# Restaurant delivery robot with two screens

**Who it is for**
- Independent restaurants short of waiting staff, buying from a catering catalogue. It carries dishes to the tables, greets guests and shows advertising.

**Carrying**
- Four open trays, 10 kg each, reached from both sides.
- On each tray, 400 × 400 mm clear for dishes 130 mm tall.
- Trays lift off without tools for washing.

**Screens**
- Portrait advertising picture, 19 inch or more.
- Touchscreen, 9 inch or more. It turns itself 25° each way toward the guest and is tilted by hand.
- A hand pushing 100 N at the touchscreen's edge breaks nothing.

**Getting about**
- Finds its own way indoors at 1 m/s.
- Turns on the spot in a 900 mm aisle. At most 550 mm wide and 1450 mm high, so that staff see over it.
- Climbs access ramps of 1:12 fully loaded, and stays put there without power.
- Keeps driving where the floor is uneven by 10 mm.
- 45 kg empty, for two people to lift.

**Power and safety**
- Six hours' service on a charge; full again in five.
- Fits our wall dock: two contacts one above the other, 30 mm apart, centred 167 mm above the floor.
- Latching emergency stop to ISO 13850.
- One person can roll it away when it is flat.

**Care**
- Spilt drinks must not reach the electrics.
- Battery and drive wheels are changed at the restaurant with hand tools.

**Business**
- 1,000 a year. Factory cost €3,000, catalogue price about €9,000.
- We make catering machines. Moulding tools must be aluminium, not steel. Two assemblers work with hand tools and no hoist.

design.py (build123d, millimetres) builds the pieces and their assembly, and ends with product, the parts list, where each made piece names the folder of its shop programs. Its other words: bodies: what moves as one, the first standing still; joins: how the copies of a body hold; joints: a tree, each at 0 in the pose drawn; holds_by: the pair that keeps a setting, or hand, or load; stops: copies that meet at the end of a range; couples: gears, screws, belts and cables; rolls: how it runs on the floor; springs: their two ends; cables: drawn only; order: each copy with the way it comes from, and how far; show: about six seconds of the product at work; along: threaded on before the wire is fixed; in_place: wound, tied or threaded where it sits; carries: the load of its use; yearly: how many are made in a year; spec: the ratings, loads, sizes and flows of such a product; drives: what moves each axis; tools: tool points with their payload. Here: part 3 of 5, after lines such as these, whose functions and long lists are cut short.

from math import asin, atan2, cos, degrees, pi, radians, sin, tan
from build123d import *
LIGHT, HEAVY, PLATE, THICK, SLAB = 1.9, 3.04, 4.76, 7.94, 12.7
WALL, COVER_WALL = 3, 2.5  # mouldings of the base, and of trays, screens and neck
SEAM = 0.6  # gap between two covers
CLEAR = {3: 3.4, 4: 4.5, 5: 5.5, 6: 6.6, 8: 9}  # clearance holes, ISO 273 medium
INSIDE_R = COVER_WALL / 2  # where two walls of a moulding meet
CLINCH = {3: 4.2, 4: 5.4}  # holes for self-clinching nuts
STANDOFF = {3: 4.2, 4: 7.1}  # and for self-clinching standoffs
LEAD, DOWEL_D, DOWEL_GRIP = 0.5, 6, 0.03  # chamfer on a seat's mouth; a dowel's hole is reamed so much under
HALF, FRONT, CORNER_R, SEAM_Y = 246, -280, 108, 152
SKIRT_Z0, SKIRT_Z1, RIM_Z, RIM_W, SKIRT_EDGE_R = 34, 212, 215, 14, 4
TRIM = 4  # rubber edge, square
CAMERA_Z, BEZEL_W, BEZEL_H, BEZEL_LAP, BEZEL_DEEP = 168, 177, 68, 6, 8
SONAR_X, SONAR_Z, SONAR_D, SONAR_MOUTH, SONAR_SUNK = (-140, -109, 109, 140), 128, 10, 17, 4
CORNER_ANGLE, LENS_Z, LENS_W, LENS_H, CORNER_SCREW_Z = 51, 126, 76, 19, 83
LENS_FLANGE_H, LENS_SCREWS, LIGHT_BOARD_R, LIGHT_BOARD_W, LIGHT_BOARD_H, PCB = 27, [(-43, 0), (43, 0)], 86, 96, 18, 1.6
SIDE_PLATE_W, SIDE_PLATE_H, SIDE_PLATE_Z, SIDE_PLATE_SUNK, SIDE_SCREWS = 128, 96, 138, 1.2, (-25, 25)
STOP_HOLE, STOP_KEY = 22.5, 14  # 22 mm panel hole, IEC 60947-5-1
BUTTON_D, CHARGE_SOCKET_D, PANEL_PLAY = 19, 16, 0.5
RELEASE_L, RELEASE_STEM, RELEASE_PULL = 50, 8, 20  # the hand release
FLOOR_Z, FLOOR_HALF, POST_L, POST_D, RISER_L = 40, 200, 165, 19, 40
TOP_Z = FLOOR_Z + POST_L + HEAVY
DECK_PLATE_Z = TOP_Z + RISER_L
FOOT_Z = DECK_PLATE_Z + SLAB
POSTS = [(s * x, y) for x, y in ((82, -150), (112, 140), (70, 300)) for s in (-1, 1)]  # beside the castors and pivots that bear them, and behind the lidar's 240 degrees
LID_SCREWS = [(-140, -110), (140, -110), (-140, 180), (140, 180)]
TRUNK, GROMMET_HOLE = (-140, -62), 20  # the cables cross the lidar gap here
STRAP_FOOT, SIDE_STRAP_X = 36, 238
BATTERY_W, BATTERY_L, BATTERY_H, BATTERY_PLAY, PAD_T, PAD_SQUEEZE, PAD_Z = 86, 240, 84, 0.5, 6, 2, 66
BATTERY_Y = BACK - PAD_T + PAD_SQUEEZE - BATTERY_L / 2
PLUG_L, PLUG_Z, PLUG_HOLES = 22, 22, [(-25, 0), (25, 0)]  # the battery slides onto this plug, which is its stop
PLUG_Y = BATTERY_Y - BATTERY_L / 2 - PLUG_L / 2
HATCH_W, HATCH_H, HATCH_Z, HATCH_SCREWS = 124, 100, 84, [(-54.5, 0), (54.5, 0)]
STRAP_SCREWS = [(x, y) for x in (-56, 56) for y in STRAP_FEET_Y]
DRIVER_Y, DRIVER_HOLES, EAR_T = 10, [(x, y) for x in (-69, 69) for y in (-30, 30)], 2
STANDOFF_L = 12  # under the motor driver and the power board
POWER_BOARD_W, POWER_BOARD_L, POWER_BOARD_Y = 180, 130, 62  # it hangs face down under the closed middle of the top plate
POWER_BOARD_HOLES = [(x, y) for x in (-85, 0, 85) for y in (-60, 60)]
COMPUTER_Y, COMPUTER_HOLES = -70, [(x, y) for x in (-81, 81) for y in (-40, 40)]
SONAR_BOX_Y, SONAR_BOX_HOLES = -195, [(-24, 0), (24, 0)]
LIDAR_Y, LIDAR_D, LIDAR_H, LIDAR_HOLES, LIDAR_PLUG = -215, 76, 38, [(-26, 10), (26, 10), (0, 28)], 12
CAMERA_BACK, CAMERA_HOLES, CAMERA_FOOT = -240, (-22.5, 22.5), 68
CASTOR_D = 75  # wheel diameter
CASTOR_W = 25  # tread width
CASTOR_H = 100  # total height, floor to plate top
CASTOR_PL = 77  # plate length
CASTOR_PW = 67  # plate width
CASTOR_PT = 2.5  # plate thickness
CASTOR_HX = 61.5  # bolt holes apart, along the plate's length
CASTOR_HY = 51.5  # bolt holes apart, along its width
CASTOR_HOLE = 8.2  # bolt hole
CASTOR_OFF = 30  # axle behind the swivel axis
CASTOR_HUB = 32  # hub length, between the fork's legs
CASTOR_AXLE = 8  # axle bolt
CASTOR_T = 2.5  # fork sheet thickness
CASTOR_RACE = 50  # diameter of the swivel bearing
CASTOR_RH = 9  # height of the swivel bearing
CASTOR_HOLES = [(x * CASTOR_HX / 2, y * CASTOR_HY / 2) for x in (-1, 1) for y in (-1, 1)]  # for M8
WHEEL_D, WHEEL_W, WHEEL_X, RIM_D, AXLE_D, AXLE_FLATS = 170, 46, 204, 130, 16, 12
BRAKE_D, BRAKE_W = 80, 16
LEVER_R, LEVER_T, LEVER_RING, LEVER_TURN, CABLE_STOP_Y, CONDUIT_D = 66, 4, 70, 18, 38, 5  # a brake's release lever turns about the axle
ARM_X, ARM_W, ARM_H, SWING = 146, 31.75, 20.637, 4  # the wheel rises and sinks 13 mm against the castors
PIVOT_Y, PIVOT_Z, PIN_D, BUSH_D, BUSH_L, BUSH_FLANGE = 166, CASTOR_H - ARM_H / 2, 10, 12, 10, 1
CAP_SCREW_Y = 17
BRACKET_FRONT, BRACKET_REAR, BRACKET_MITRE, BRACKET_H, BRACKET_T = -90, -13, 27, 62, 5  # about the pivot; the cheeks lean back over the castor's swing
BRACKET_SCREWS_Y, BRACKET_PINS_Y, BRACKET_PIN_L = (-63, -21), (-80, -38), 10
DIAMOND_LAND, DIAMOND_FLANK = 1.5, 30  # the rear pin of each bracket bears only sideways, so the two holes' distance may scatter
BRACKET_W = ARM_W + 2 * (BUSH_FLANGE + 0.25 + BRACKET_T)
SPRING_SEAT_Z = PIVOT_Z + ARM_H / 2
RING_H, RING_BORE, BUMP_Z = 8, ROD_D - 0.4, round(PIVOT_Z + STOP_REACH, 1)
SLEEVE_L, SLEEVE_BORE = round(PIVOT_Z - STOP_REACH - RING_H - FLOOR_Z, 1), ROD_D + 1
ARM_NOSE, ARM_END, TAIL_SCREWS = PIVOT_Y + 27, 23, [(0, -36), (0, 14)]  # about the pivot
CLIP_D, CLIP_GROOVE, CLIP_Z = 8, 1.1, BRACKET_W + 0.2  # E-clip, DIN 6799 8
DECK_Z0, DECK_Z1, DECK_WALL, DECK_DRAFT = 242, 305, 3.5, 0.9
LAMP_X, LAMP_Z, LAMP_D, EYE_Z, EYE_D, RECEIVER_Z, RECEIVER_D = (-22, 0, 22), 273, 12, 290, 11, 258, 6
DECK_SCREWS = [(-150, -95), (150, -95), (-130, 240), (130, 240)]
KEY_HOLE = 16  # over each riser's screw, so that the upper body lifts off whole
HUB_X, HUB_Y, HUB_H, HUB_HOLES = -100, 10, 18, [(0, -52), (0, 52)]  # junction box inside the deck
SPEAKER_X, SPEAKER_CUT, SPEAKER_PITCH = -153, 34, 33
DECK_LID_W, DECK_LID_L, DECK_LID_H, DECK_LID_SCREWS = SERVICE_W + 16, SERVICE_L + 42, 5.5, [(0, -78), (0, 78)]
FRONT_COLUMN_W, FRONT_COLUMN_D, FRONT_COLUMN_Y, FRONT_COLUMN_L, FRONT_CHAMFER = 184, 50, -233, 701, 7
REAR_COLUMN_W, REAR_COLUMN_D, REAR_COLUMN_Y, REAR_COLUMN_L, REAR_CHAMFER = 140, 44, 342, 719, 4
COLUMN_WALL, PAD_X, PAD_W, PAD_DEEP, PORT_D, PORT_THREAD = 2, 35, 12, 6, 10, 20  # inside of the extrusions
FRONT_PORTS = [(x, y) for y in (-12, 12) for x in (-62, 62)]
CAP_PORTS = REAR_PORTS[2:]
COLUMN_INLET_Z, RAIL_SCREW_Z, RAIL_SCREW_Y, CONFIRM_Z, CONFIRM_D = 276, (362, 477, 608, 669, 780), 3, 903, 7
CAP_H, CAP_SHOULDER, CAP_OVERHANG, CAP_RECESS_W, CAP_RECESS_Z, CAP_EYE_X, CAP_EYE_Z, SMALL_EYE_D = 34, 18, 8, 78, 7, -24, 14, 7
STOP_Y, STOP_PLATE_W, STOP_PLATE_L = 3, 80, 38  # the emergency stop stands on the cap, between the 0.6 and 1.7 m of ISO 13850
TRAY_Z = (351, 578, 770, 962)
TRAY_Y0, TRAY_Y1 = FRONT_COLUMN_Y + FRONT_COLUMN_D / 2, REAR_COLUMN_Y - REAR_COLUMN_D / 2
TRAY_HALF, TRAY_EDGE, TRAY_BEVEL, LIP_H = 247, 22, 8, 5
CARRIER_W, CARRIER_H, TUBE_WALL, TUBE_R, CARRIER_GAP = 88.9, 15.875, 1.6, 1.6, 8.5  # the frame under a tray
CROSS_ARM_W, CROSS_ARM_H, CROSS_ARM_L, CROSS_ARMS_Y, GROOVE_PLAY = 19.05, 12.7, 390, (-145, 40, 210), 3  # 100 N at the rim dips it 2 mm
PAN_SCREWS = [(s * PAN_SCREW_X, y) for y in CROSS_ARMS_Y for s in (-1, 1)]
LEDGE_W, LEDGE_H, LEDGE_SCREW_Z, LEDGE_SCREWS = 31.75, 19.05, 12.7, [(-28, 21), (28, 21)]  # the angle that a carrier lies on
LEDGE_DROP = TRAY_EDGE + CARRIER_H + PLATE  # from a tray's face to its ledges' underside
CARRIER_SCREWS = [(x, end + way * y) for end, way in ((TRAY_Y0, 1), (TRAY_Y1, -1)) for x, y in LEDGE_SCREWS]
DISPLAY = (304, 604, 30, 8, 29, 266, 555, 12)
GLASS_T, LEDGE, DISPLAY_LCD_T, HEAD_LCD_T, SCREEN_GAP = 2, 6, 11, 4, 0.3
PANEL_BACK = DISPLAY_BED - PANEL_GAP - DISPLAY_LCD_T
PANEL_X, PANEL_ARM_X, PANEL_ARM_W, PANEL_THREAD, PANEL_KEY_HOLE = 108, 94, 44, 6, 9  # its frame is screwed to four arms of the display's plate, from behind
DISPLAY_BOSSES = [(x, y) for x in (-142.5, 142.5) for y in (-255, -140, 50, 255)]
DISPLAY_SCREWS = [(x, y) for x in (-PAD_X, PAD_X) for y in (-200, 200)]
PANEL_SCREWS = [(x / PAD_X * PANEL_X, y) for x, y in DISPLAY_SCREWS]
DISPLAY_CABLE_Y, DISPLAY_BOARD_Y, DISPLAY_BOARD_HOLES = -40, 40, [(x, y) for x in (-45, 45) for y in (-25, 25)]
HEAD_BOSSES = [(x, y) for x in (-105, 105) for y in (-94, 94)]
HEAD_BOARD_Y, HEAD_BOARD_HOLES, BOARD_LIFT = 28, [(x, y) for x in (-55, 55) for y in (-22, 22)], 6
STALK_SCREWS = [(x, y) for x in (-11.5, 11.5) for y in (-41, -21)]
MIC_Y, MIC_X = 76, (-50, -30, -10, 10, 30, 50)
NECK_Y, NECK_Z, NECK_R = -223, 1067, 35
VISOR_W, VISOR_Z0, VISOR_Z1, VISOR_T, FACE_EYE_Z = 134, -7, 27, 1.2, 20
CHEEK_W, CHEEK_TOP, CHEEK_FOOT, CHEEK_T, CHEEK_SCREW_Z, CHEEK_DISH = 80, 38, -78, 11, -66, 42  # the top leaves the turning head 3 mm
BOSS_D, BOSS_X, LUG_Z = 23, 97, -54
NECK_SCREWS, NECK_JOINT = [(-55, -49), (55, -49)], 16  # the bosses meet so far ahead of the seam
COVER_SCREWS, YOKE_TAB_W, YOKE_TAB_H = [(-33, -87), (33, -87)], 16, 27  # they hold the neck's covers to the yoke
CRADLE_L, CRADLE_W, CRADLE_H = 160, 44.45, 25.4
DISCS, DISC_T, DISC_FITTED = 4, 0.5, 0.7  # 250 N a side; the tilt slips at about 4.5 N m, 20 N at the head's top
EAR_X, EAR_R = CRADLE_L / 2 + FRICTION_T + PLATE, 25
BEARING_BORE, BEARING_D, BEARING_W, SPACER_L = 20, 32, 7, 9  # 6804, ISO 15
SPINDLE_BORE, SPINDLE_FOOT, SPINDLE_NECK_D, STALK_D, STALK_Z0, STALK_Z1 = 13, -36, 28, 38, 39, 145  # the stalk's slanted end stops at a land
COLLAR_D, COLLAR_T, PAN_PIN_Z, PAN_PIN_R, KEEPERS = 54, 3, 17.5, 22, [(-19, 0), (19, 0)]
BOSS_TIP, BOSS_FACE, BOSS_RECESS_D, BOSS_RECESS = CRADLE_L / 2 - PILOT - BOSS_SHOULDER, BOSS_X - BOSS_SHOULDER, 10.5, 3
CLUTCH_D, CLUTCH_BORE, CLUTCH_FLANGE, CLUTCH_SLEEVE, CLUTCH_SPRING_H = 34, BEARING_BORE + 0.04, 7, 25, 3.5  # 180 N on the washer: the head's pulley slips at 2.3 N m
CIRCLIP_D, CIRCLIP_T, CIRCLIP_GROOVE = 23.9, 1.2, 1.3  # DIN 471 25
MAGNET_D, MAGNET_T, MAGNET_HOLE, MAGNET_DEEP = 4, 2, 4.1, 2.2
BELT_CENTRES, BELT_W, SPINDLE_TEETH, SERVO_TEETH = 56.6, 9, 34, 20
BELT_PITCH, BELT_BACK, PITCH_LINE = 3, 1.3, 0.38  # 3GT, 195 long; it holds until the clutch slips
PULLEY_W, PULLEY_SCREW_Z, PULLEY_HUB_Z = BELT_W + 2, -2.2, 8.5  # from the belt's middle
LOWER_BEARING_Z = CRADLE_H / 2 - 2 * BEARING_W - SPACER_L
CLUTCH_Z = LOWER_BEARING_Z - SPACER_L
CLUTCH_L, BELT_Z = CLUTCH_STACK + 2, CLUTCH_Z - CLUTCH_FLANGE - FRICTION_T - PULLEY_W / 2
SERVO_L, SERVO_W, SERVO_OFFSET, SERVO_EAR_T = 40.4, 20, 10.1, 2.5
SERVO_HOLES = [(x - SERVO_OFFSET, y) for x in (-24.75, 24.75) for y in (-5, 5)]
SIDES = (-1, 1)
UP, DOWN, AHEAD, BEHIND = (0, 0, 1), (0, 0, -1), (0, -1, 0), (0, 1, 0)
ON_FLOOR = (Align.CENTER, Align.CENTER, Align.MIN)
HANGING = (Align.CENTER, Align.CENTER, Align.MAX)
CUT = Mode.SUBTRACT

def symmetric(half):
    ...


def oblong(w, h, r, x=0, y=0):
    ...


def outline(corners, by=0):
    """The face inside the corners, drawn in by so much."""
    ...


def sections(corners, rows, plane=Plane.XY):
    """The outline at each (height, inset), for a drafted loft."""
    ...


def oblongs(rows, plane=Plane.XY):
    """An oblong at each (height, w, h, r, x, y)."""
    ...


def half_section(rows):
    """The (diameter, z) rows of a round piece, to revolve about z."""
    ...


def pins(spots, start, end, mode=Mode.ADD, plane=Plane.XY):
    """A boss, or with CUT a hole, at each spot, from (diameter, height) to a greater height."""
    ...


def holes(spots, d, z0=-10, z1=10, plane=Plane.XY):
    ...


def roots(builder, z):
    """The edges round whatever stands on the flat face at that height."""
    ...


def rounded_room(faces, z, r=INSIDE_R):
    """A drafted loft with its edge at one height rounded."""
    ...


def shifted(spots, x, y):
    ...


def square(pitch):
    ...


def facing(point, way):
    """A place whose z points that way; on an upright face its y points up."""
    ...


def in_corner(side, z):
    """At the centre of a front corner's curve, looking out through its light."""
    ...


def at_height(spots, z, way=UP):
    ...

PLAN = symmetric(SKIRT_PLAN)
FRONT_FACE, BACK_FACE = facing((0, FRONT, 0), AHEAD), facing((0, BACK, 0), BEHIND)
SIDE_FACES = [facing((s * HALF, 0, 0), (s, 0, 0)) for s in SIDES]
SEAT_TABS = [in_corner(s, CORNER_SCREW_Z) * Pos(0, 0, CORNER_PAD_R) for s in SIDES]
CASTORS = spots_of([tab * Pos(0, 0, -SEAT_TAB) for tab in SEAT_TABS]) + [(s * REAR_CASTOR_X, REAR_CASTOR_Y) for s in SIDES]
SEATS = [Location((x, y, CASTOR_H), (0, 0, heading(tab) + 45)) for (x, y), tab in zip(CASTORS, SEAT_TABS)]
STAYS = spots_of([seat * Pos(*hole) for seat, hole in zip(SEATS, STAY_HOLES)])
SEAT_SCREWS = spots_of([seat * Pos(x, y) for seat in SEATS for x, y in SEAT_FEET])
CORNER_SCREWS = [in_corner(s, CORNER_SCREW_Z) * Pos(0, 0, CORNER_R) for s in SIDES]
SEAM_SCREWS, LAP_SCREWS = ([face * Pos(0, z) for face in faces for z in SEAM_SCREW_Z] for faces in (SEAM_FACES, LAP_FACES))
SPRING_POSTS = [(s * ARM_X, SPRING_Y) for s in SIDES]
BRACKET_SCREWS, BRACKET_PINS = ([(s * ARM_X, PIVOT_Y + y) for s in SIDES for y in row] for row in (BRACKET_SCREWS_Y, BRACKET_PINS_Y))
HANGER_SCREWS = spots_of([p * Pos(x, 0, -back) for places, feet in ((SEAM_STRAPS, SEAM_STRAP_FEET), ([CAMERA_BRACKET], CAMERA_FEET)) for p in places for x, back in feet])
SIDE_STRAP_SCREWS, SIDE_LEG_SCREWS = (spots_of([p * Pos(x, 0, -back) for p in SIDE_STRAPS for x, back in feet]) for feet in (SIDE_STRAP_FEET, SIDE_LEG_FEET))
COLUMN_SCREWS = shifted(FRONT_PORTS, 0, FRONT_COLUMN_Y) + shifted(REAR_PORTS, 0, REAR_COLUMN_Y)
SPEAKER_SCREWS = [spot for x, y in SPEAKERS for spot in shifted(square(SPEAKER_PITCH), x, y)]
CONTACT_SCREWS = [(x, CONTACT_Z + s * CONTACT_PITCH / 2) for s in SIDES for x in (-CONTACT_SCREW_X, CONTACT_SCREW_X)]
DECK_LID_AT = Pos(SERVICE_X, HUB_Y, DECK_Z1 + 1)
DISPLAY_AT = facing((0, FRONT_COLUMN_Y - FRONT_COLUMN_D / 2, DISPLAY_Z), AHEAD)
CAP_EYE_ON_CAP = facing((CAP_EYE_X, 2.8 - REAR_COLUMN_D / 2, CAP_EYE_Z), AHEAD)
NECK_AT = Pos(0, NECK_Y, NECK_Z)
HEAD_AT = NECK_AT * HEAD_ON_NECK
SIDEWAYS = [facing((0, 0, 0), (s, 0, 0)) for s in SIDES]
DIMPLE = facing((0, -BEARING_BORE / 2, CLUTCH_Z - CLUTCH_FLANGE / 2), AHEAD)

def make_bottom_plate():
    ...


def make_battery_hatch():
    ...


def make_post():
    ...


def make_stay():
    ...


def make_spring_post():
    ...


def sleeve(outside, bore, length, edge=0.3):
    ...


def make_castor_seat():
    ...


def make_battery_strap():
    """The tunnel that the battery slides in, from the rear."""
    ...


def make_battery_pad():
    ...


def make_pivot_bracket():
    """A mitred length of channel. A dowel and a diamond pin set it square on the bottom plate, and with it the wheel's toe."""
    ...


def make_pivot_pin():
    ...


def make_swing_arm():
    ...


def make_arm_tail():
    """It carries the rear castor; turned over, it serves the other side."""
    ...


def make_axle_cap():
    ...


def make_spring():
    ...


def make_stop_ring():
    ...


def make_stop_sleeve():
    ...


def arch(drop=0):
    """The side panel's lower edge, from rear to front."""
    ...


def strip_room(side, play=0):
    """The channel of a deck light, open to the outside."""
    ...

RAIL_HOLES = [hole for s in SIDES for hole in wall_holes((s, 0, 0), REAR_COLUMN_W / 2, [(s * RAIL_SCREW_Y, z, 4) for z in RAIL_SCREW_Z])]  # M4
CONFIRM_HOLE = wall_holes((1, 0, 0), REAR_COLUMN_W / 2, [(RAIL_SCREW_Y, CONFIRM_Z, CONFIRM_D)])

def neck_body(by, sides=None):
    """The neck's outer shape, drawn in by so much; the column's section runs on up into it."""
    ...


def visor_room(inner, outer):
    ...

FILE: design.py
def make_visor():
    with BuildPart() as visor:
        add(visor_room(0.3, 0.7))
        add(neck_body(0), mode=Mode.INTERSECT)
        holes([(0, FACE_EYE_Z)], SMALL_EYE_D + 0.4, 15, 40, Plane.XZ)
    return visor.part


def cheek_outline():
    return symmetric([(CHEEK_W / 2, CHEEK_FOOT, 34), (CHEEK_W / 2, CHEEK_TOP, CHEEK_TOP)])


def make_cheek():
    t, ear, screw = CHEEK_T, EAR_X - FRONT_COLUMN_W / 2, [(0, CHEEK_SCREW_Z)]
    with BuildPart() as cheek:
        loft(sections(cheek_outline(), [(0, 0), (t - 2, 0.3), (t, 2.2)]), ruled=True)
        add(rounded_room(sections(cheek_outline(), [(-1, COVER_WALL), (t - COVER_WALL, COVER_WALL + 0.3)]), t - COVER_WALL), mode=CUT)
        pins([(0, 0)], (BOSS_D + 7, 1.5), (CHEEK_DISH + 4, t - 2))  # the dish round the pivot boss
        pins([(0, 0)], (BOSS_D + 4, 4), (CHEEK_DISH, t), CUT)
        holes([(0, 0)], BOSS_D + 0.6)
        pins(screw, (10, ear), (10.8, t - 1))
        fillet(roots(cheek, t - COVER_WALL), INSIDE_R)
        pins(screw, (6.2, ear + COVER_WALL), (6.8, t), CUT)
        holes(screw, CLEAR[3], ear - 1, 0)
    return cheek.part


# Bought: fasteners

def make_button_screw(d, length):
    """ISO 7380."""
    head, high, key = {3: (5.7, 1.65, 2), 4: (7.6, 2.2, 2.5), 5: (9.5, 2.75, 3), 6: (10.5, 3.3, 4), 8: (14, 4.4, 5)}[d]
    return socket_screw([(0, -length), (0.8 * d, -length), (d, 0.1 * d - length), (d, 0), (head, 0), (head, 0.2 * high), (0.8 * head, 0.65 * high), (0.45 * head, high), (0, high)], key, high, 0.6 * high)


def make_cap_screw(d, length):
    """ISO 4762."""
    head, key = {6: (10, 5), 8: (13, 6)}[d]
    return socket_screw([(0, -length), (0.8 * d, -length), (d, 0.1 * d - length), (d, 0), (head, 0), (head, 0.9 * d), (0.9 * head, d), (0, d)], key, d, 0.55 * d)


def make_flat_screw(d, length):
    """ISO 10642."""
    return socket_screw([(0, -length), (0.8 * d, -length), (d, 0.1 * d - length), (d, -0.62 * d), (2.24 * d, 0), (0, 0)], {3: 2, 4: 2.5}[d], 0, 0.42 * d)


def make_set_screw(d, length):
    """ISO 4026."""
    return socket_screw([(0, -length), (0.77 * d, -length), (d, 0.12 * d - length), (d, 0), (0, 0)], d / 2, 0, 1.5)


def socket_screw(rows, key, top, deep):
    with BuildPart() as screw:
        revolve(half_section(rows), Axis.Z)
        with BuildSketch(Plane.XY.offset(top)):
            RegularPolygon(key / 2, 6, major_radius=False)
        extrude(amount=-deep, mode=CUT)
    return screw.part


def make_tapping_screw(d, length):
    with BuildPart() as screw:
        revolve(half_section([(0, -length), (0.2 * d, -length), (d, 0.8 * d - length), (d, 0), (1.9 * d, 0), (1.9 * d, 0.48 * d), (1.25 * d, 0.83 * d), (0, 0.83 * d)]), Axis.Z)
        with Locations((0, 0, 0.83 * d)), PolarLocations(0, 2, angular_range=180):
            Box(d, 0.22 * d, 0.45 * d, align=HANGING, mode=CUT)
    return screw.part


def make_dowel(d, length):
    """ISO 8734."""
    with BuildPart() as dowel:
        Cylinder(d / 2, length, align=ON_FLOOR)
        chamfer(dowel.edges().filter_by(GeomType.CIRCLE), 0.1 * d)
    return dowel.part


def make_diamond_pin():
    """Its shank is pressed into the plate; its head bears on two lands, which look along x."""
    r, land = DOWEL_D / 2 + 0.1, DIAMOND_LAND / 2
    tip = land + (DOWEL_D ** 2 / 4 - land ** 2) ** 0.5 * tan(radians(DIAMOND_FLANK))
    with BuildPart() as pin:
        add(make_dowel(DOWEL_D, BRACKET_PIN_L))
        with BuildSketch(Plane.XY.offset(PLATE)):
            Circle(r)
            Polygon((tip / tan(radians(DIAMOND_FLANK)), 0), (0, tip), (-tip / tan(radians(DIAMOND_FLANK)), 0), (0, -tip), align=None, mode=CUT)
        extrude(amount=BRACKET_PIN_L, mode=CUT)
    return pin.part


def make_standoff(length, d=3):
    return sleeve(STANDOFF[d], d, length, 0)


def make_clinch_nut(d):
    body, high = {3: (6.3, 1.5), 4: (7.9, 2)}[d]
    return turned([(d, -0.9), (CLINCH[d], -0.9), (CLINCH[d], 0), (body, 0), (body, high), (d, high)])


def make_lock_nut(d):
    """ISO 7040."""
    flats, high, crown = {5: (8, 4.7, 6.2), 6: (10, 5.2, 7), 8: (13, 6.8, 9.2)}[d]
    with BuildPart() as nut:
        with BuildSketch():
            RegularPolygon(flats / 2, 6, major_radius=False)
        extrude(amount=high)
        pins([(0, 0)], (0.94 * flats, high), (0.8 * flats, crown))
        holes([(0, 0)], d)
    return nut.part


def make_washer(d):
    """ISO 7089; for M4 the large one, ISO 7093."""
    return sleeve(*{3: (7, 3.2, 0.5), 4: (12, 4.3, 1), 6: (12, 6.4, 1.6)}[d], 0)


def make_ring_terminal():
    """Its wire leaves along x."""
    with BuildPart() as terminal:
        with BuildSketch():
            Circle(4.25)
            Rectangle(9, 3.4, align=(Align.MIN, Align.CENTER))
            Circle(2.15, mode=CUT)
        extrude(amount=0.8)
        pins([(0, 2)], (4.9, 7.8), (4.9, 18.3), plane=Plane.YZ)
        holes([(0, 2)], 3.2, 12, 19, Plane.YZ)
    return terminal.part


def make_hole_plug():
    d = KEY_HOLE - 0.1
    with BuildPart() as plug:
        revolve(half_section([(0, 0), (d - 2.2, 0), (d - 2.2, -9.5), (d - 1, -9.5), (d + 0.8, -WALL - 0.8), (d + 0.8, -WALL), (d, -WALL), (d, 0), (d + 4.1, 0), (d + 4.1, 1.2), (d + 1, 1.5), (0, 1.5)]), Axis.Z)
        with Locations((0, 0, -0.8)), PolarLocations(0, 2, angular_range=180):  # four fingers
            Box(2 * d, 1.5, 10, align=HANGING, mode=CUT)
    return plug.part


CLIP_RISE = 6  # from a cable clip's foot to the cable


def make_cable_clip():
    """The cable runs along x."""
    with BuildPart() as clip:
        extrude(outline(oblong(16, 16, 2)), 1.6)
        pins([(0, CLIP_RISE)], (9.6, -3), (9.6, 3), plane=Plane.YZ)
        holes([(0, CLIP_RISE)], 7.2, plane=Plane.YZ)
    return clip.part


def make_e_clip():
    """DIN 6799 8."""
    with BuildPart() as clip:
        add(sleeve(16, 8, 1, 0))
        with Locations((0, -8)):
            Box(7, 16, 4, mode=CUT)
    return clip.part


def turned(rows):
    with BuildPart() as piece:
        revolve(half_section(rows), Axis.Z)
    return piece.part


def make_bush():
    return turned([(PIN_D + 0.04, BUSH_FLANGE), (PIN_D + 0.04, BUSH_FLANGE - BUSH_L), (BUSH_D, BUSH_FLANGE - BUSH_L), (BUSH_D, 0), (18, 0), (18, BUSH_FLANGE)])


def make_disc_spring():
    """DIN 2093 C 20, 1.15 high when free."""
    return turned([(20, 0), (20, DISC_T), (10.2, DISC_FITTED), (10.2, DISC_FITTED - DISC_T)])


def make_clutch_spring():
    """A wave spring with flat ends, 7 high when free; its waves are left off"""
    return sleeve(CLUTCH_D - 1, CLUTCH_SLEEVE + 0.3, CLUTCH_SPRING_H, 0)


def make_circlip():
    """DIN 471."""
    r = CIRCLIP_D / 2
    with BuildPart() as clip:
        with BuildSketch():
            with Locations((0, 0.6)):
                Circle(r + 2.4)
            with Locations((0, -r - 1.5)):
                RectangleRounded(12.2, 5, 0.5)
            Circle(r, mode=CUT)
            Rectangle(4.2, 2 * r, align=(Align.CENTER, Align.MAX), mode=CUT)
        extrude(amount=CIRCLIP_T)
        holes([(-4.1, -r - 1.8), (4.1, -r - 1.8)], 2)
    return clip.part


def make_magnet():
    return sleeve(MAGNET_D, 0, MAGNET_T, 0.2)


def make_grommet(t):
    d = GROMMET_HOLE
    return turned([(d - 5, 2), (d - 5, -t - 3), (d - 1.5, -t - 3), (d + 1.6, -t), (d, -t), (d, 0), (d + 5, 0), (d + 5, 2)])


def make_inner_ring():
    return sleeve(23.8, BEARING_BORE, BEARING_W, 0)


def make_outer_ring():
    return turned([(24, 0.3), (28.5, 0.3), (28.5, 0), (BEARING_D, 0), (BEARING_D, BEARING_W), (28.5, BEARING_W), (28.5, BEARING_W - 0.3), (24, BEARING_W - 0.3)])


# Bought: running gear

def make_hub_stator():
    shoulder = ARM_X + ARM_W / 2 - WHEEL_X
    end, brake = shoulder - ARM_W - 2, -(WHEEL_W + BRAKE_W) / 2
    with BuildPart() as stator:
        revolve(half_section([(7, end), (AXLE_D, end), (AXLE_D, shoulder), (22, shoulder), (22, -13), (104, -13), (104, 13), (15, 13), (15, 18), (0, 18), (0, -10), (7, -10)]), Axis.Z)
        pins([(0, 0)], (BRAKE_D, -WHEEL_W / 2 - BRAKE_W), (BRAKE_D, -WHEEL_W / 2))  # the brake's magnet housing
        with Locations(*[(s * (CABLE_STOP_Y - 2), 0, brake) for s in SIDES]):  # a stop for the release cable on either hand, so that one motor serves both sides
            Box(4, LEVER_R + 6, BRAKE_W - 2, align=(Align.CENTER, Align.MIN, Align.CENTER))
        holes([(LEVER_R, brake)], CONDUIT_D + 0.4, -BRAKE_D, BRAKE_D, Plane.YZ)
        add(Pos(0, 0, brake - LEVER_T / 2 - 0.1) * sleeve(BRAKE_D + 0.6, LEVER_RING - 0.2, LEVER_T + 0.2, 0), mode=CUT)
        holes([(0, 0)], 7, end, -10)
        with Locations(*[(0, s * (AXLE_FLATS / 2 + 2), shoulder) for s in SIDES]):
            Box(AXLE_D, 4, 2 * ARM_W, align=HANGING, mode=CUT)
    return stator.part


def make_brake_lever():
    """Turned either way, its ring lifts the brake's armature on ball ramps; the brake's springs bring it back."""
    with BuildPart() as lever:
        with BuildSketch(Plane.XY.offset(-(WHEEL_W + BRAKE_W + LEVER_T) / 2)):
            Circle(BRAKE_D / 2)
            RectangleRounded(12, LEVER_R + 6, 5, align=(Align.CENTER, Align.MIN))
            Circle(LEVER_RING / 2, mode=CUT)
            with Locations((0, LEVER_R)):  # for the cable's nipple
                Circle(3, mode=CUT)
        extrude(amount=LEVER_T)
    return lever.part


def make_hub_rotor():
    z = WHEEL_W / 2 - 1
    with BuildPart() as rotor:
        revolve(half_section([(22.1, -z), (RIM_D, -z), (RIM_D, z), (0, z), (0, 18.2), (15.1, 18.2), (15.1, 13.2), (105, 13.2), (105, -13.2), (22.1, -13.2)]), Axis.Z)
        with BuildSketch(Plane.XY.offset(z)):  # pockets between the cover's spokes
            Circle(RIM_D / 2 - 8)
            Circle(20, mode=CUT)
            with PolarLocations(RIM_D / 4, 6, 30):
                Rectangle(RIM_D / 2, 8, mode=CUT)
        extrude(amount=-6, mode=CUT)
    return rotor.part


def make_tyre():
    z, d = WHEEL_W / 2, WHEEL_D
    with BuildPart() as tyre:
        revolve(half_section([(RIM_D, -z), (d - 18, -z), (d - 6, 3 - z), (d, 9 - z), (d, -1.5), (d - 4, -1.5), (d - 4, 1.5), (d, 1.5), (d, z - 9), (d - 6, z - 3), (d - 18, z), (RIM_D, z)]), Axis.Z)
        with Locations((0, 0, -z), (0, 0, z)), PolarLocations(d / 2, 12):  # tread cuts in the shoulders
            Box(14, 3, 16, mode=CUT)
    return tyre.part


def make_castor_plate():
    with BuildPart() as plate:
        with Locations((0, 0, -CASTOR_PT / 2)):
            Box(CASTOR_PL, CASTOR_PW, CASTOR_PT)
        fillet(plate.edges().filter_by(Axis.Z), 2.5 * CASTOR_PT)
        with GridLocations(CASTOR_HX, CASTOR_HY, 2, 2):
            Hole(CASTOR_HOLE / 2)
        with Locations((0, 0, -CASTOR_PT)):  # upper ball race
            Cone(0.36 * CASTOR_RACE, 0.46 * CASTOR_RACE, 0.45 * CASTOR_RH, rotation=(180, 0, 0), align=(Align.CENTER, Align.CENTER, Align.MIN))
        floor = CASTOR_PT + CASTOR_RH + CASTOR_T
        with Locations((0, 0, -floor / 2 - 0.2)):  # king pin, riveted under the fork
            Cylinder(CASTOR_AXLE / 2 + 1, floor + 0.4 - CASTOR_PT)
        with Locations((0, 0, -floor - 0.2)):
            Cone(0.8 * CASTOR_AXLE + 1, 0.6 * CASTOR_AXLE, 0.3 * CASTOR_AXLE, rotation=(180, 0, 0), align=(Align.CENTER, Align.CENTER, Align.MIN))
        Cylinder(0.8 * CASTOR_AXLE, CASTOR_PT, mode=Mode.SUBTRACT)  # the pin's head lies sunk in the plate
    return plate.part


def make_castor_fork():
    top, axle = -CASTOR_PT - CASTOR_RH, CASTOR_D / 2 - CASTOR_H
    with BuildPart() as fork:
        with BuildSketch(Plane.YZ):  # bent sheet: a crown and two legs
            with Locations((0, top - CASTOR_H)):
                RectangleRounded(CASTOR_HUB + 2 * CASTOR_T, 2 * CASTOR_H, 2.5 * CASTOR_T)
                RectangleRounded(CASTOR_HUB, 2 * CASTOR_H - 2 * CASTOR_T, 1.5 * CASTOR_T, mode=Mode.SUBTRACT)
        extrude(amount=2 * CASTOR_D, both=True)
        with BuildSketch(Plane.XZ):  # outline from the side
            with Locations((-CASTOR_OFF, axle)):
                Circle(1.3 * CASTOR_AXLE)
            with Locations((0, top - CASTOR_RH / 2)):
                Rectangle(CASTOR_RACE, CASTOR_RH)
            make_hull()
        extrude(amount=CASTOR_D, both=True, mode=Mode.INTERSECT)
        with Locations((0, 0, top)):  # lower ball race
            Cone(CASTOR_RACE / 2, 0.46 * CASTOR_RACE, 0.5 * CASTOR_RH, align=(Align.CENTER, Align.CENTER, Align.MIN))
        with Locations((0, 0, top)):
            Cylinder(CASTOR_AXLE / 2 + 1.1, 3 * CASTOR_RH, mode=Mode.SUBTRACT)
        with Locations(Location((-CASTOR_OFF, 0, axle), (90, 0, 0))):
            Cylinder(CASTOR_AXLE / 2, CASTOR_HUB + 2 * CASTOR_T + 1.6 * CASTOR_AXLE)
        for side in (-1, 1):  # bolt head and nut
            with BuildSketch(Plane((-CASTOR_OFF, side * (CASTOR_HUB / 2 + CASTOR_T), axle), (1, 0, 0), (0, side, 0))):
                RegularPolygon(0.8 * CASTOR_AXLE, 6, major_radius=False)
            extrude(amount=0.65 * CASTOR_AXLE)
    return fork.part


def make_castor_wheel():
    with BuildPart() as wheel:
        with Locations(Location((-CASTOR_OFF, 0, CASTOR_D / 2 - CASTOR_H), (90, 0, 0))):
            Cylinder(CASTOR_D / 2, CASTOR_W)
        fillet(wheel.edges().filter_by(GeomType.CIRCLE), 0.16 * CASTOR_W)
        for side in (-1, 1):
            with Locations(Location((-CASTOR_OFF, side * CASTOR_W / 2, CASTOR_D / 2 - CASTOR_H), (90, 0, 0))):
                Cylinder(0.38 * CASTOR_D, 0.06 * CASTOR_W, mode=Mode.SUBTRACT)  # the rim lies in from the tread
                Cylinder(0.33 * CASTOR_D, 0.6 * CASTOR_W, mode=Mode.SUBTRACT)
        with Locations(Location((-CASTOR_OFF, 0, CASTOR_D / 2 - CASTOR_H), (90, 0, 0))):
            Cylinder(0.9 * CASTOR_AXLE + 2, CASTOR_HUB - 0.4)
            Cylinder(CASTOR_AXLE / 2 + 0.1, 2 * CASTOR_HUB, mode=Mode.SUBTRACT)
    return wheel.part


def make_end_trim(y0, y1):
    with BuildPart() as trim:
        extrude(outline(PLAN, -0.4), -TRIM)
        extrude(outline(PLAN, TRIM - 0.4), -TRIM, mode=CUT)
        with Locations((0, (y0 + y1) / 2, 0)):
            Box(3 * HALF, y1 - y0, 20, mode=Mode.INTERSECT)
    return trim.part


def make_side_trim():
    with BuildPart() as trim:
        extrude(outline(arch()), -TRIM)
        extrude(outline(arch(TRIM)), -TRIM, mode=CUT)
        with Locations((0, SKIRT_Z0 + 40)):
            Box(2 * SEAM_Y - SEAM, 100, 20, mode=Mode.INTERSECT)
    return trim.part


# Bought: electrics

def case(w, l, h, tapped=(), d=3, sockets=()):
    """A unit's case on z = 0, tapped from below; sockets are (x, y, z, width, length, height)."""
    with BuildPart() as unit:
        loft(sections(oblong(w, l, 4), [(0, 0), (h - 1, 0), (h, 1)]), ruled=True)
        if tapped:
            holes(tapped, d, 0, 8)
        for x, y, z, *size in sockets:
            with Locations((x, y, z)):
                Box(*size, mode=CUT)
    return unit.part


def eared(unit, w, l, screws, d):
    """A case on a flange that is screwed down from the case's side."""
    with BuildPart() as whole:
        add(unit)
        extrude(outline(oblong(w, l, 4)), EAR_T)
        holes(screws, CLEAR[d])
    return whole.part


def make_battery():
    end = BATTERY_L / 2
    return case(BATTERY_W, BATTERY_L, BATTERY_H, sockets=[(0, -end, PLUG_Z, 44, 16, 14), (0, end, 60, 54, 36, 18), (0, end - 11, 72, 54, 14, 12)])  # its socket, and a finger grip


def make_battery_plug():
    with BuildPart() as block:
        add(case(70, PLUG_L, 40, PLUG_HOLES, 4, [(x, -PLUG_L / 2, PLUG_Z, 14, 4, 10) for x in (-15, 15)]))
        loft(oblongs([(PLUG_L / 2, 43.4, 13.4, 1, 0, PLUG_Z), (PLUG_L / 2 + 7, 40, 10, 1, 0, PLUG_Z)], Plane(facing((0, 0, 0), BEHIND))), ruled=True)
    return block.part


def make_motor_driver():
    return eared(case(126, 97, 31, sockets=[(s * 63, 0, 18, 4, 30, 10) for s in SIDES] + [(x, 48.5, 16, 18, 4, 10) for x in (-45, 40)]), 150, 97, DRIVER_HOLES, 3)


def make_computer():
    with BuildPart() as computer:
        add(eared(case(150, 110, 40, sockets=[(x, y, 20, 14, 4, 8) for x in (-45, -20, 20, 45) for y in (-55, 55)]), 174, 110, COMPUTER_HOLES, 4))
        with Locations((0, 0, 40)), GridLocations(10, 0, 13, 1):  # cooling fins
            Box(6, 110, 8, align=HANGING, mode=CUT)
    return computer.part


def make_sonar_box():
    return case(64, 40, 16, SONAR_BOX_HOLES, 3, [(x, -8, 16, 8, 5, 4) for x in (-18, -6, 6, 18)] + [(0, 12, 16, 10, 5, 4)])


def make_deck_hub():
    """Its sockets look up."""
    return eared(case(60, 90, HUB_H, sockets=[(x, 0, HUB_H, 8, 78, 6) for x in (-18, 0, 18)]), 30, 116, HUB_HOLES, 4)


def make_cable_bush():
    """It keeps the head's lead, which twists with every turn, off the edges of hub and spindle."""
    bore, d = SPINDLE_BORE - 1, CLUTCH_BORE + 0.1
    return turned([(bore + 2, -1.5), (d + 3, -1.5), (d + 3, 0), (d, 0), (d, 5), (d - 1, 6), (bore, 6), (bore, -0.5)])


def make_home_sensor():
    with BuildPart() as sensor:
        extrude(outline(oblong(6, 16, 1)), -13)
    return sensor.part


def make_lidar():
    with BuildPart() as lidar:
        revolve(half_section([(0, 0), (LIDAR_D, 0), (LIDAR_D, 17), (LIDAR_D - 8, 18), (LIDAR_D - 12, LIDAR_H - 3), (LIDAR_D - 18, LIDAR_H), (0, LIDAR_H)]), Axis.Z)
        holes(LIDAR_HOLES, 3, 0, 8)
    return lidar.part


def make_depth_camera():
    with BuildPart() as camera:
        extrude(outline(oblong(90, 25, 12)), 25)
        holes([(x, 0) for x in CAMERA_HOLES], 3, 0, 6)
        holes([(-30, 0), (-5, 0), (18, 0), (32, 0)], 9, 24, 25)
    return camera.part


def make_insert(d, length, dome=0.0):
    """A round sensor or lamp that is glued into a hole of that size; its face lies at z = 0."""
    d -= 0.1
    face = [(0.8 * d, dome), (0, dome)] if dome else [(0.65 * d, 0), (0.55 * d, -0.8), (0, -0.4)]
    return turned([(0, -length), (d - 0.6, -length), (d, 0.5 - length), (d, 0), *face])


def make_receiver():
    with BuildPart() as receiver:
        extrude(outline(oblong(31, 12, 5.5)), 0.8)
        pins([(0, 0)], (RECEIVER_D - 0.1, -10), (RECEIVER_D - 0.1, 1.4))
    return receiver.part


def make_confirm_button():
    return turned([(0, -16), (5.5, -16), (5.5, -8), (CONFIRM_D, -8), (CONFIRM_D, 0), (8.5, 0), (8.5, 2), (6.5, 2), (6.5, 10), (5, 11), (0, 11)])


def make_light_strip():
    with BuildPart() as strip:
        add(strip_room(1, 0.25))
        extrude(outline(PLAN, -0.2), DECK_Z1, mode=Mode.INTERSECT)
    return strip.part


def make_speaker():
    with BuildPart() as speaker:
        extrude(outline(oblong(40, 40, 3.5)), 1)
        revolve(half_section([(0, -18), (30, -18), (30, -8), (35.6, 0), (0, 0)]), Axis.Z)
        pins([(0, 0)], (12, -4), (33, 1), CUT)
        holes(square(SPEAKER_PITCH), 3.2)
    return speaker.part


def make_stop_body():
    """Its square end keys the contact block, whose latch is left off"""
    with BuildPart() as body:
        add(turned([(0, -14), (22, -14), (22, 0), (28, 0), (28, 2), (20, 2), (20, 14), (0, 14)]))
        extrude(outline(oblong(STOP_KEY, STOP_KEY, 1)), -20)
    return body.part


def make_stop_head():
    return turned([(20.2, 6), (25, 6), (25, 21), (29, 21.5), (30, 24), (28, 28), (18, 30), (0, 30.5), (0, 18), (20.2, 18)])


def make_stop_contacts():
    with BuildPart() as block:
        Box(30, 30, 26, align=HANGING)
        extrude(outline(oblong(STOP_KEY, STOP_KEY, 1)), -6, mode=CUT)
    return block.part


def make_panel_body(d, length, high):
    return turned([(0, -length), (d, -length), (d, 0), (d + 3, 0), (d + 3, high - 0.8), (d + 1, high), (d - 4, high), (d - 4, high - 1), (0, high - 1)])


def make_release_body():
    d, bore = BUTTON_D, RELEASE_STEM + 0.2
    return turned([(bore, -RELEASE_L), (d, -RELEASE_L), (d, 0), (d + 5, 0), (d + 5, 3), (14, 4), (14, 8), (bore, 8)])


def make_release_knob():
    d = RELEASE_STEM
    return turned([(0, -RELEASE_L), (d, -RELEASE_L), (d, 8), (13, 8), (13, 20), (30, 24), (32, 27), (30, 30), (12, 31), (12, 33), (0, 33)])


def make_panel_nut(d):
    with BuildPart() as nut:
        with BuildSketch():
            RegularPolygon(d / 2 + 2.5, 6, major_radius=False)
            Circle(d / 2, mode=CUT)
        extrude(amount=-4)
    return nut.part


def make_glass(sizes):
    with BuildPart() as glass:
        extrude(outline(oblong(*sizes[5:])), GLASS_T)
    return glass.part


def make_lcd(sizes, t):
    with BuildPart() as lcd:
        extrude(outline(oblong(*sizes[5:]), LEDGE + 1), -t)
    return lcd.part


def make_display_panel():
    with BuildPart() as panel:
        add(make_lcd(DISPLAY, DISPLAY_LCD_T))
        holes(PANEL_SCREWS, 4, -DISPLAY_LCD_T, PANEL_THREAD - DISPLAY_LCD_T)  # M4, in its steel frame
    return panel.part


def make_tape(sizes, by, width, t):
    """A strip round a glass, so far in from its edge."""
    with BuildPart() as tape:
        extrude(outline(oblong(*sizes[5:]), by), t)
        extrude(outline(oblong(*sizes[5:]), by + width), t, mode=CUT)
    return tape.part


def make_module(mounts):
    """A bought board with its shielded chips."""
    w, l = 2 * mounts[-1][0] + 10, 2 * mounts[-1][1] + 10
    with BuildPart() as board:
        extrude(outline(oblong(w, l, 3)), PCB)
        with Locations((0, 0, PCB)):
            with GridLocations(w / 3, 0, 2, 1):
                Box(w / 4, l / 2, 3, align=ON_FLOOR)
            with GridLocations(18, l - 6, 3, 2):
                Box(12, 6, 3.5, align=ON_FLOOR)
        holes(mounts, 3.2)
    return board.part


def make_microphones():
    with BuildPart() as board:
        extrude(outline(oblong(120, 12, 2)), 3)
        holes([(x, 0) for x in MIC_X], 1.5, 0, 1)
    return board.part


def make_servo_case():
    """The ears' seat lies at z = 0 and the output points down."""
    with BuildPart() as servo:
        extrude(Pos(0, 0, -10) * outline(oblong(SERVO_L, SERVO_W, 1, -SERVO_OFFSET)), 36.7)
        extrude(outline(oblong(SERVO_L + 15, SERVO_W, 2, -SERVO_OFFSET)), -SERVO_EAR_T)
        pins([(0, 0)], (13, -11.6), (13, -10))
        holes([(0, 0)], 6.1, -12, -6)
        holes(SERVO_HOLES, 4.4, -5, 0)  # it slides 0.7 each way to set the belt
    return servo.part


def make_servo_output():
    return turned([(0, -6.1), (5.9, -6.1), (5.9, -16.3), (3, -16.3), (3, -11), (0, -11)])


def pulley_d(teeth):
    """Over the teeth."""
    return BELT_PITCH * teeth / pi - 2 * PITCH_LINE


def pulley(teeth):
    """Its belt runs at z = 0."""
    d, z = pulley_d(teeth), PULLEY_W / 2 - 0.5
    with BuildPart() as wheel:
        Cylinder(d / 2, 2 * z)
        with PolarLocations(d / 2, teeth):
            Cylinder(BELT_PITCH / 3, 2 * z, mode=CUT)
        with Locations((0, 0, -z - 0.25), (0, 0, z + 0.25)):
            Cylinder(d / 2 + 2, 0.5)
    return wheel.part


def make_spindle_pulley():
    with BuildPart() as wheel:
        add(pulley(SPINDLE_TEETH))
        holes([(0, 0)], CLUTCH_SLEEVE + 0.06)
    return wheel.part


def make_servo_pulley():
    with BuildPart() as wheel:
        add(pulley(SERVO_TEETH))
        pins([(0, 0)], (12, 0), (12, PULLEY_HUB_Z))
        holes([(0, 0)], 5.9, -CRADLE_H / 2 - 16.3 - BELT_Z, PULLEY_HUB_Z)
        holes([(0, 0)], CLEAR[3])
        holes([(0, 0)], 7, -PULLEY_W / 2, PULLEY_SCREW_Z)
    return wheel.part


def make_belt():
    radii = [pulley_d(teeth) / 2 for teeth in (SPINDLE_TEETH, SERVO_TEETH)]
    lean = asin((radii[0] - radii[1]) / BELT_CENTRES)
    with BuildPart() as belt:  # teeth left off
        with BuildSketch():
            for by, mode in ((BELT_BACK, Mode.ADD), (0, CUT)):
                wheels = [(x, r + by) for x, r in zip((0, BELT_CENTRES), radii)]
                run = [(x + r * sin(lean), r * cos(lean)) for x, r in wheels]
                add(outline([(x, -y, 0) for x, y in run] + [(x, y, 0) for x, y in run[::-1]]), mode=mode)
                for x, r in wheels:
                    with Locations((x, 0)):
                        Circle(r, mode=mode)
        extrude(amount=BELT_W / 2, both=True)
    return belt.part


# Where the copies stand. Of a pair, the first is at -x.

BOTTOM_Z, UNDER_TOP_Z = FLOOR_Z - PLATE, TOP_Z - HEAVY
FORKS = [Location((x, y, CASTOR_H), (0, 0, 90)) for x, y in CASTORS]
CASTOR_PLATES = SEATS + FORKS[2:]
ARMS = [Pos(s * ARM_X, PIVOT_Y, PIVOT_Z) for s in SIDES]
TAILS = [Location((-ARM_X, PIVOT_Y, CASTOR_H + THICK), (0, 180, 0)), Pos(ARM_X, PIVOT_Y, CASTOR_H)]
WHEELS = [facing((s * WHEEL_X, 0, WHEEL_D / 2), (s, 0, 0)) for s in SIDES]
PINS = [facing((s * (ARM_X + BRACKET_W / 2), PIVOT_Y, PIVOT_Z), (-s, 0, 0)) for s in SIDES]
LEVER_X = WHEEL_X - (WHEEL_W + BRAKE_W) / 2
BUSHES = [arm * facing((s * ARM_W / 2, 0, 0), (s, 0, 0)) for arm in ARMS for s in SIDES]
AXLE_CAP_Z = WHEEL_D / 2 - AXLE_FLATS / 2 - THICK
LENSES = [in_corner(s, LENS_Z) for s in SIDES]
SIDE_PLATES = [face * Pos(0, SIDE_PLATE_Z, -SIDE_PLATE_SUNK) for face in SIDE_FACES]
SONARS = [FRONT_FACE * Pos(x, SONAR_Z, -SONAR_SUNK) for x in SONAR_X]
POWER_BOARD_AT = facing((0, POWER_BOARD_Y, TOP_Z - STANDOFF_L), DOWN)
FRONT_COLUMN_AT, REAR_COLUMN_AT = Pos(0, FRONT_COLUMN_Y, FOOT_Z), Pos(0, REAR_COLUMN_Y, FOOT_Z)
CAP_AT = REAR_COLUMN_AT * Pos(0, 0, REAR_COLUMN_L)
CAP_EYE = CAP_AT * CAP_EYE_ON_CAP
STOP_BUTTON = CAP_AT * Pos(0, STOP_Y, CAP_H + LIGHT)
FACE_EYE = NECK_AT * facing((0, -29.5, FACE_EYE_Z), AHEAD)

CONFIRM_BUTTON = REAR_COLUMN_AT * CONFIRM_HOLE[0][0]
SERVO_AT = NECK_AT * Pos(BELT_CENTRES, 0, -CRADLE_H / 2)
NECK_ENDS = [NECK_AT * side for side in SIDEWAYS]
BEARINGS = [NECK_AT * Pos(0, 0, z) for z in (LOWER_BEARING_Z, CRADLE_H / 2 - BEARING_W)]
CLUTCH_AT, HOME_SENSOR = NECK_AT * Pos(0, 0, CLUTCH_Z), NECK_AT * Pos(-21.5, 0, -CRADLE_H / 2)
STANDOFF_TOP, DRIVER_Z = COVER_WALL + BOARD_LIFT, BOTTOM_Z + STANDOFF_L
PANS_Z = [z - TRAY_EDGE for z in TRAY_Z]
LEDGES = [Location((0, y, z - LEDGE_DROP), (0, 0, turn)) for y, turn in ((TRAY_Y0, 0), (TRAY_Y1, 180)) for z in TRAY_Z]
DISC_STACKS = [end * Pos(0, 0, EAR_X + (k + k % 2) * DISC_FITTED) * Rot(180 * (k % 2), 0, 0) for end in NECK_ENDS for k in range(DISCS)]
TERMINAL_SCREWS = (0, 3)  # one screw of each bar takes a lead
TERMINALS = [BACK_FACE * Pos(x, z, -WALL - 1) * Rot(180, 0, 180 * (x > 0)) for x, z in (CONTACT_SCREWS[k] for k in TERMINAL_SCREWS)]
PLATE_CLIPS = [Location((x, y, UNDER_TOP_Z), (180, 0, 90)) for x, y in ((-118, -96), (118, -96), (-92, 165))]
DECK_CLIPS = [Location((x, y, FOOT_Z), (0, 0, 90)) for x, y in ((-92, 160), (-84, 215), (-104, 182))]
COLUMN_GROMMETS = [facing((0, TRAY_Y0, COLUMN_INLET_Z), BEHIND), facing((0, TRAY_Y1, COLUMN_INLET_Z), AHEAD), DISPLAY_AT * Pos(0, DISPLAY_CABLE_Y)]


def on(place, spots, z, way=UP):
    return [place * spot for spot in at_height(spots, z, way)]


# Screws by their job: the standard size, and where each head bears.
# Metric screws without a lock nut carry a locking patch, and those that bear on plastic are driven to 15 MPa under the head
SCREWS = {
    "Seat screw": ("ISO7380 M5x16", at_height(SEAT_SCREWS, BOTTOM_Z, DOWN)),
    "Castor screw": ("ISO7380 M8x16", [p for seat in SEATS for p in on(seat, CASTOR_HOLES, HEAVY)]),
    "Rear castor screw": ("ISO7380 M8x20", [p for plate in CASTOR_PLATES[2:] for p in on(plate, CASTOR_HOLES, THICK)]),
    "Tail screw": ("ISO7380 M8x20", [p for arm in ARMS for p in on(arm, TAIL_SCREWS, ARM_H / 2 + THICK)]),
    "Bracket screw": ("ISO7380 M6x20", at_height(BRACKET_SCREWS, BOTTOM_Z, DOWN)),
    "Post screw": ("ISO7380 M8x20", at_height(STAYS, CASTOR_H, DOWN) + at_height(POSTS, BOTTOM_Z, DOWN) + at_height(SPRING_POSTS + STAYS, TOP_Z)),
    "Rod screw": ("ISO7380 M5x12", at_height(SPRING_POSTS, BOTTOM_Z, DOWN)),
    "Axle screw": ("ISO4762 M6x20", at_height([(s * ARM_X, k * CAP_SCREW_Y) for s in SIDES for k in SIDES], AXLE_CAP_Z, DOWN)),
    "Hatch screw": ("ISO7380 M4x12", on(BACK_FACE, shifted(HATCH_SCREWS, 0, HATCH_Z), HEAVY)),
    "Plug screw": ("ISO7380 M4x10", at_height(shifted(PLUG_HOLES, 0, PLUG_Y), BOTTOM_Z, DOWN)),
    "Strap screw": ("ISO7380 M4x10", at_height(STRAP_SCREWS, FLOOR_Z + LIGHT)),
    "Driver screw": ("ISO7380 M3x6", at_height(shifted(DRIVER_HOLES, 0, DRIVER_Y), DRIVER_Z + EAR_T)),
    "Power board screw": ("ISO7380 M3x6", on(POWER_BOARD_AT, POWER_BOARD_HOLES, PCB)),
    "Sonar box screw": ("ISO7380 M3x10", at_height(shifted(SONAR_BOX_HOLES, 0, SONAR_BOX_Y), BOTTOM_Z, DOWN)),
    "Hanger screw": ("ISO7380 M4x8", at_height(HANGER_SCREWS, UNDER_TOP_Z - LIGHT, DOWN)),
    "Side strap screw": ("ISO7380 M4x10", at_height(SIDE_STRAP_SCREWS, UNDER_TOP_Z - HEAVY, DOWN)),
    "Side leg screw": ("ISO7380 M4x10", at_height(SIDE_LEG_SCREWS, BOTTOM_Z, DOWN)),
    "Camera screw": ("ISO7380 M3x6", at_height([(x, CAMERA_BACK + LIGHT) for x in CAMERA_HOLES], CAMERA_Z, BEHIND)),
    "Lidar screw": ("ISO7380 M3x8", at_height(shifted(LIDAR_HOLES, 0, LIDAR_Y), UNDER_TOP_Z - LIGHT, DOWN)),
    "Computer screw": ("ISO7380 M4x8", at_height(shifted(COMPUTER_HOLES, 0, COMPUTER_Y), UNDER_TOP_Z - EAR_T, DOWN)),
    "Light board screw": ("TAPPING 2.2x6.5", [p for lens in LENSES for p in on(lens, LENS_SCREWS, LIGHT_BOARD_R - PCB, DOWN)]),
    "Corner screw": ("ISO10642 M4x10", CORNER_SCREWS),
    "Seam screw": ("ISO10642 M3x8", SEAM_SCREWS),
    "Lap screw": ("ISO10642 M3x8", LAP_SCREWS),
    "Contact screw": ("ISO7380 M4x8", [p * Pos(0, 0, 0.8 * (k in TERMINAL_SCREWS)) for k, p in enumerate(on(BACK_FACE, CONTACT_SCREWS, -WALL - 1, DOWN))]),
    "Side plate screw": ("ISO7380 M4x8", [p for face in SIDE_FACES for p in on(face, [(0, SIDE_PLATE_Z + z) for z in SIDE_SCREWS], SIDE_STRAP_X - HALF + COVER_WALL)]),
    "Lid screw": ("ISO7380 M4x8", at_height(LID_SCREWS, TOP_Z + COVER_WALL)),
    "Column screw": ("ISO7380 M6x30", at_height(COLUMN_SCREWS, DECK_PLATE_Z, DOWN)),
    "Speaker screw": ("ISO7380 M3x6", at_height(SPEAKER_SCREWS, FOOT_Z + 1)),
    "Hub screw": ("ISO7380 M4x10", at_height(shifted(HUB_HOLES, HUB_X, HUB_Y), FOOT_Z + EAR_T)),
    "Riser screw": ("ISO4762 M8x70", at_height(POSTS, FOOT_Z)),
    "Deck screw": ("ISO7380 M4x10", at_height(DECK_SCREWS, FOOT_Z + COVER_WALL)),
    "Deck lid screw": ("TAPPING 2.9x9.5", on(DECK_LID_AT, DECK_LID_SCREWS, COVER_WALL)),
    "Rail screw": ("ISO7380 M4x6", [REAR_COLUMN_AT * place for place, _ in RAIL_HOLES]),
    "Cap screw": ("ISO7380 M6x20", on(CAP_AT, CAP_PORTS, COVER_WALL + 1.6)),
    "Ledge screw": ("ISO7380 M5x12", [ledge * facing((s * PAD_X, PLATE, LEDGE_SCREW_Z), BEHIND) for ledge in LEDGES for s in SIDES]),
    "Carrier screw": ("ISO7380 M4x6", [p for z in PANS_Z for p in at_height(CARRIER_SCREWS, z - CARRIER_H + TUBE_WALL)]),
    "Pan screw": ("TAPPING 3.5x9.5", [p for z in PANS_Z for p in at_height(PAN_SCREWS, z + CROSS_ARM_H + COVER_WALL)]),
    "Display mount screw": ("ISO7380 M4x12", on(DISPLAY_AT, DISPLAY_SCREWS, COVER_WALL + LIGHT)),
    "Panel screw": ("ISO7380 M4x6", on(DISPLAY_AT, PANEL_SCREWS, PANEL_BACK - LIGHT, DOWN)),
    "Display board screw": ("ISO7380 M3x6", on(DISPLAY_AT, shifted(DISPLAY_BOARD_HOLES, 0, DISPLAY_BOARD_Y), STANDOFF_TOP + PCB)),
    "Display case screw": ("TAPPING 2.9x16", on(DISPLAY_AT, DISPLAY_BOSSES, 0, DOWN)),
    "Yoke screw": ("ISO7380 M6x20", on(FRONT_COLUMN_AT, FRONT_PORTS, FRONT_COLUMN_L + PLATE)),
    "Neck screw": ("TAPPING 3.5x13", [NECK_AT * facing((x, COVER_WALL - NECK_JOINT, z), BEHIND) for x, z in NECK_SCREWS]),
    "Cover screw": ("ISO7380 M4x8", [facing((x, TRAY_Y0, NECK_Z + z), BEHIND) for x, z in COVER_SCREWS]),
    "Cheek screw": ("ISO7380 M3x6", [end * Pos(0, CHEEK_SCREW_Z, EAR_X + COVER_WALL) for end in NECK_ENDS]),
    "Pivot screw": ("ISO7380 M5x25", [end * Pos(0, 0, BOSS_X - BOSS_RECESS) for end in NECK_ENDS]),
    "Keeper screw": ("ISO7380 M4x6", on(NECK_AT, KEEPERS, CRADLE_H / 2)),
    "Servo screw": ("ISO7380 M3x8", on(SERVO_AT, SERVO_HOLES, -SERVO_EAR_T - 0.5, DOWN)),
    "Pulley screw": ("ISO7380 M3x10", on(NECK_AT, [(BELT_CENTRES, 0)], BELT_Z + PULLEY_SCREW_Z, DOWN)),
    "Set screw": ("ISO4026 M4x6", [NECK_AT * DIMPLE * Pos(0, 0, 5.6)]),
    "Stalk screw": ("ISO7380 M4x12", on(HEAD_AT, STALK_SCREWS, COVER_WALL + HEAVY)),
    "Head board screw": ("ISO7380 M3x6", on(HEAD_AT, shifted(HEAD_BOARD_HOLES, 0, HEAD_BOARD_Y), STANDOFF_TOP + PCB)),
    "Head case screw": ("TAPPING 2.9x16", on(HEAD_AT, HEAD_BOSSES, 0, DOWN)),
}

# Nuts by their screws' job: the standard size, and the grip from the head to the nut
NUTS = {
    "Seat": ("ISO7040 M5", PLATE + HEAVY), "Castor": ("ISO7040 M8", CASTOR_PT + HEAVY), "Rear castor": ("ISO7040 M8", CASTOR_PT + THICK), "Bracket": ("ISO7040 M6", PLATE + BRACKET_T),
    "Hatch": ("CLINCH M4", HEAVY + WALL + LIGHT), "Strap": ("CLINCH M4", LIGHT + PLATE), "Hanger": ("CLINCH M4", LIGHT + HEAVY), "Lid": ("CLINCH M4", COVER_WALL + HEAVY),
    "Seam": ("CLINCH M3", WALL + LIGHT), "Lap": ("CLINCH M3", COVER_WALL + LIGHT), "Side plate": ("CLINCH M4", COVER_WALL + HEAVY), "Computer": ("CLINCH M4", EAR_T + HEAVY), "Corner": ("CLINCH M4", HEAVY),
    "Side strap": ("CLINCH M4", 2 * HEAVY), "Side leg": ("CLINCH M4", PLATE + HEAVY),
}


def nut_places(job):
    return [p * Pos(0, 0, -NUTS[job][1]) * Rot(180, 0, 0) for p in (SEAT_TABS if job == "Corner" else SCREWS[f"{job} screw"][1])]


def nuts(job):
    kind, d = NUTS[job][0].split(" M")
    return each({"ISO7040": make_lock_nut, "CLINCH": make_clinch_nut}[kind](int(d)), nut_places(job))


def each(piece, places):
    return [place * piece for place in places]


def screws(job):
    name, places = SCREWS[job]
    kind, size = name.split()
    d, length = map(float, size.lstrip("M").split("x"))
    make = {"ISO7380": make_button_screw, "ISO4762": make_cap_screw, "ISO10642": make_flat_screw, "ISO4026": make_set_screw, "TAPPING": make_tapping_screw}[kind]
    return each(make(d, length), places)


if __name__ == "__main__":
    assembly = Compound(children=[
        Pos(0, 0, FLOOR_Z) * make_bottom_plate(),  # Bottom plate-1
        *each(make_castor_seat(), SEATS),  # Castor seat
        *each(make_castor_plate(), CASTOR_PLATES),  # Castor plate
        *each(make_castor_fork(), FORKS),  # Castor fork
        *each(make_castor_wheel(), FORKS),  # Castor wheel
        *each(make_post(), at_height(POSTS, FLOOR_Z)),  # Post
        *each(make_stay(), at_height(STAYS, CASTOR_H + HEAVY)),  # Stay
        *each(make_pivot_bracket(), [arm * Pos(0, 0, FLOOR_Z - PIVOT_Z) for arm in ARMS]),  # Pivot bracket
        *each(make_dowel(DOWEL_D, BRACKET_PIN_L), at_height(BRACKET_PINS[::2], BOTTOM_Z)),  # Bracket pin
        *each(make_diamond_pin(), at_height(BRACKET_PINS[1::2], BOTTOM_Z)),  # Diamond pin
        *each(make_swing_arm(), ARMS),  # Swing arm
        *each(make_arm_tail(), TAILS),  # Arm tail
        *each(make_bush(), BUSHES),  # Bush
        *each(make_pivot_pin(), PINS),  # Pivot pin
        *each(make_e_clip(), [pin * Pos(0, 0, CLIP_Z + 0.05) for pin in PINS]),  # E-clip
        *each(make_hub_stator(), WHEELS),  # Hub stator
        *each(make_brake_lever(), WHEELS),  # Brake lever
        *each(make_hub_rotor(), WHEELS),  # Hub rotor
        *each(make_tyre(), WHEELS),  # Tyre
        *each(make_axle_cap(), [Pos(s * ARM_X, 0, AXLE_CAP_Z) for s in SIDES]),  # Axle cap
        *each(make_spring_post(), at_height(SPRING_POSTS, FLOOR_Z)),  # Spring post
        *each(make_stop_sleeve(), at_height(SPRING_POSTS, FLOOR_Z)),  # Stop sleeve
        *each(make_stop_ring(), at_height(SPRING_POSTS, FLOOR_Z + SLEEVE_L) + at_height(SPRING_POSTS, BUMP_Z)),  # Stop ring
        *each(make_spring(), at_height(SPRING_POSTS, SPRING_SEAT_Z)),  # Spring
        BACK_FACE * Pos(0, HATCH_Z) * make_battery_hatch(),  # Battery hatch-1
        Pos(0, BATTERY_Y, FLOOR_Z) * make_battery(),  # Battery-1
        Pos(0, PLUG_Y, FLOOR_Z) * make_battery_plug(),  # Battery plug-1
        BACK_FACE * Pos(0, PAD_Z, -PAD_T) * make_battery_pad(),  # Battery pad-1
        Pos(0, 0, FLOOR_Z) * make_battery_strap(),  # Battery strap-1
        *each(make_standoff(STANDOFF_L), at_height(shifted(DRIVER_HOLES, 0, DRIVER_Y), BOTTOM_Z)),  # Driver standoff
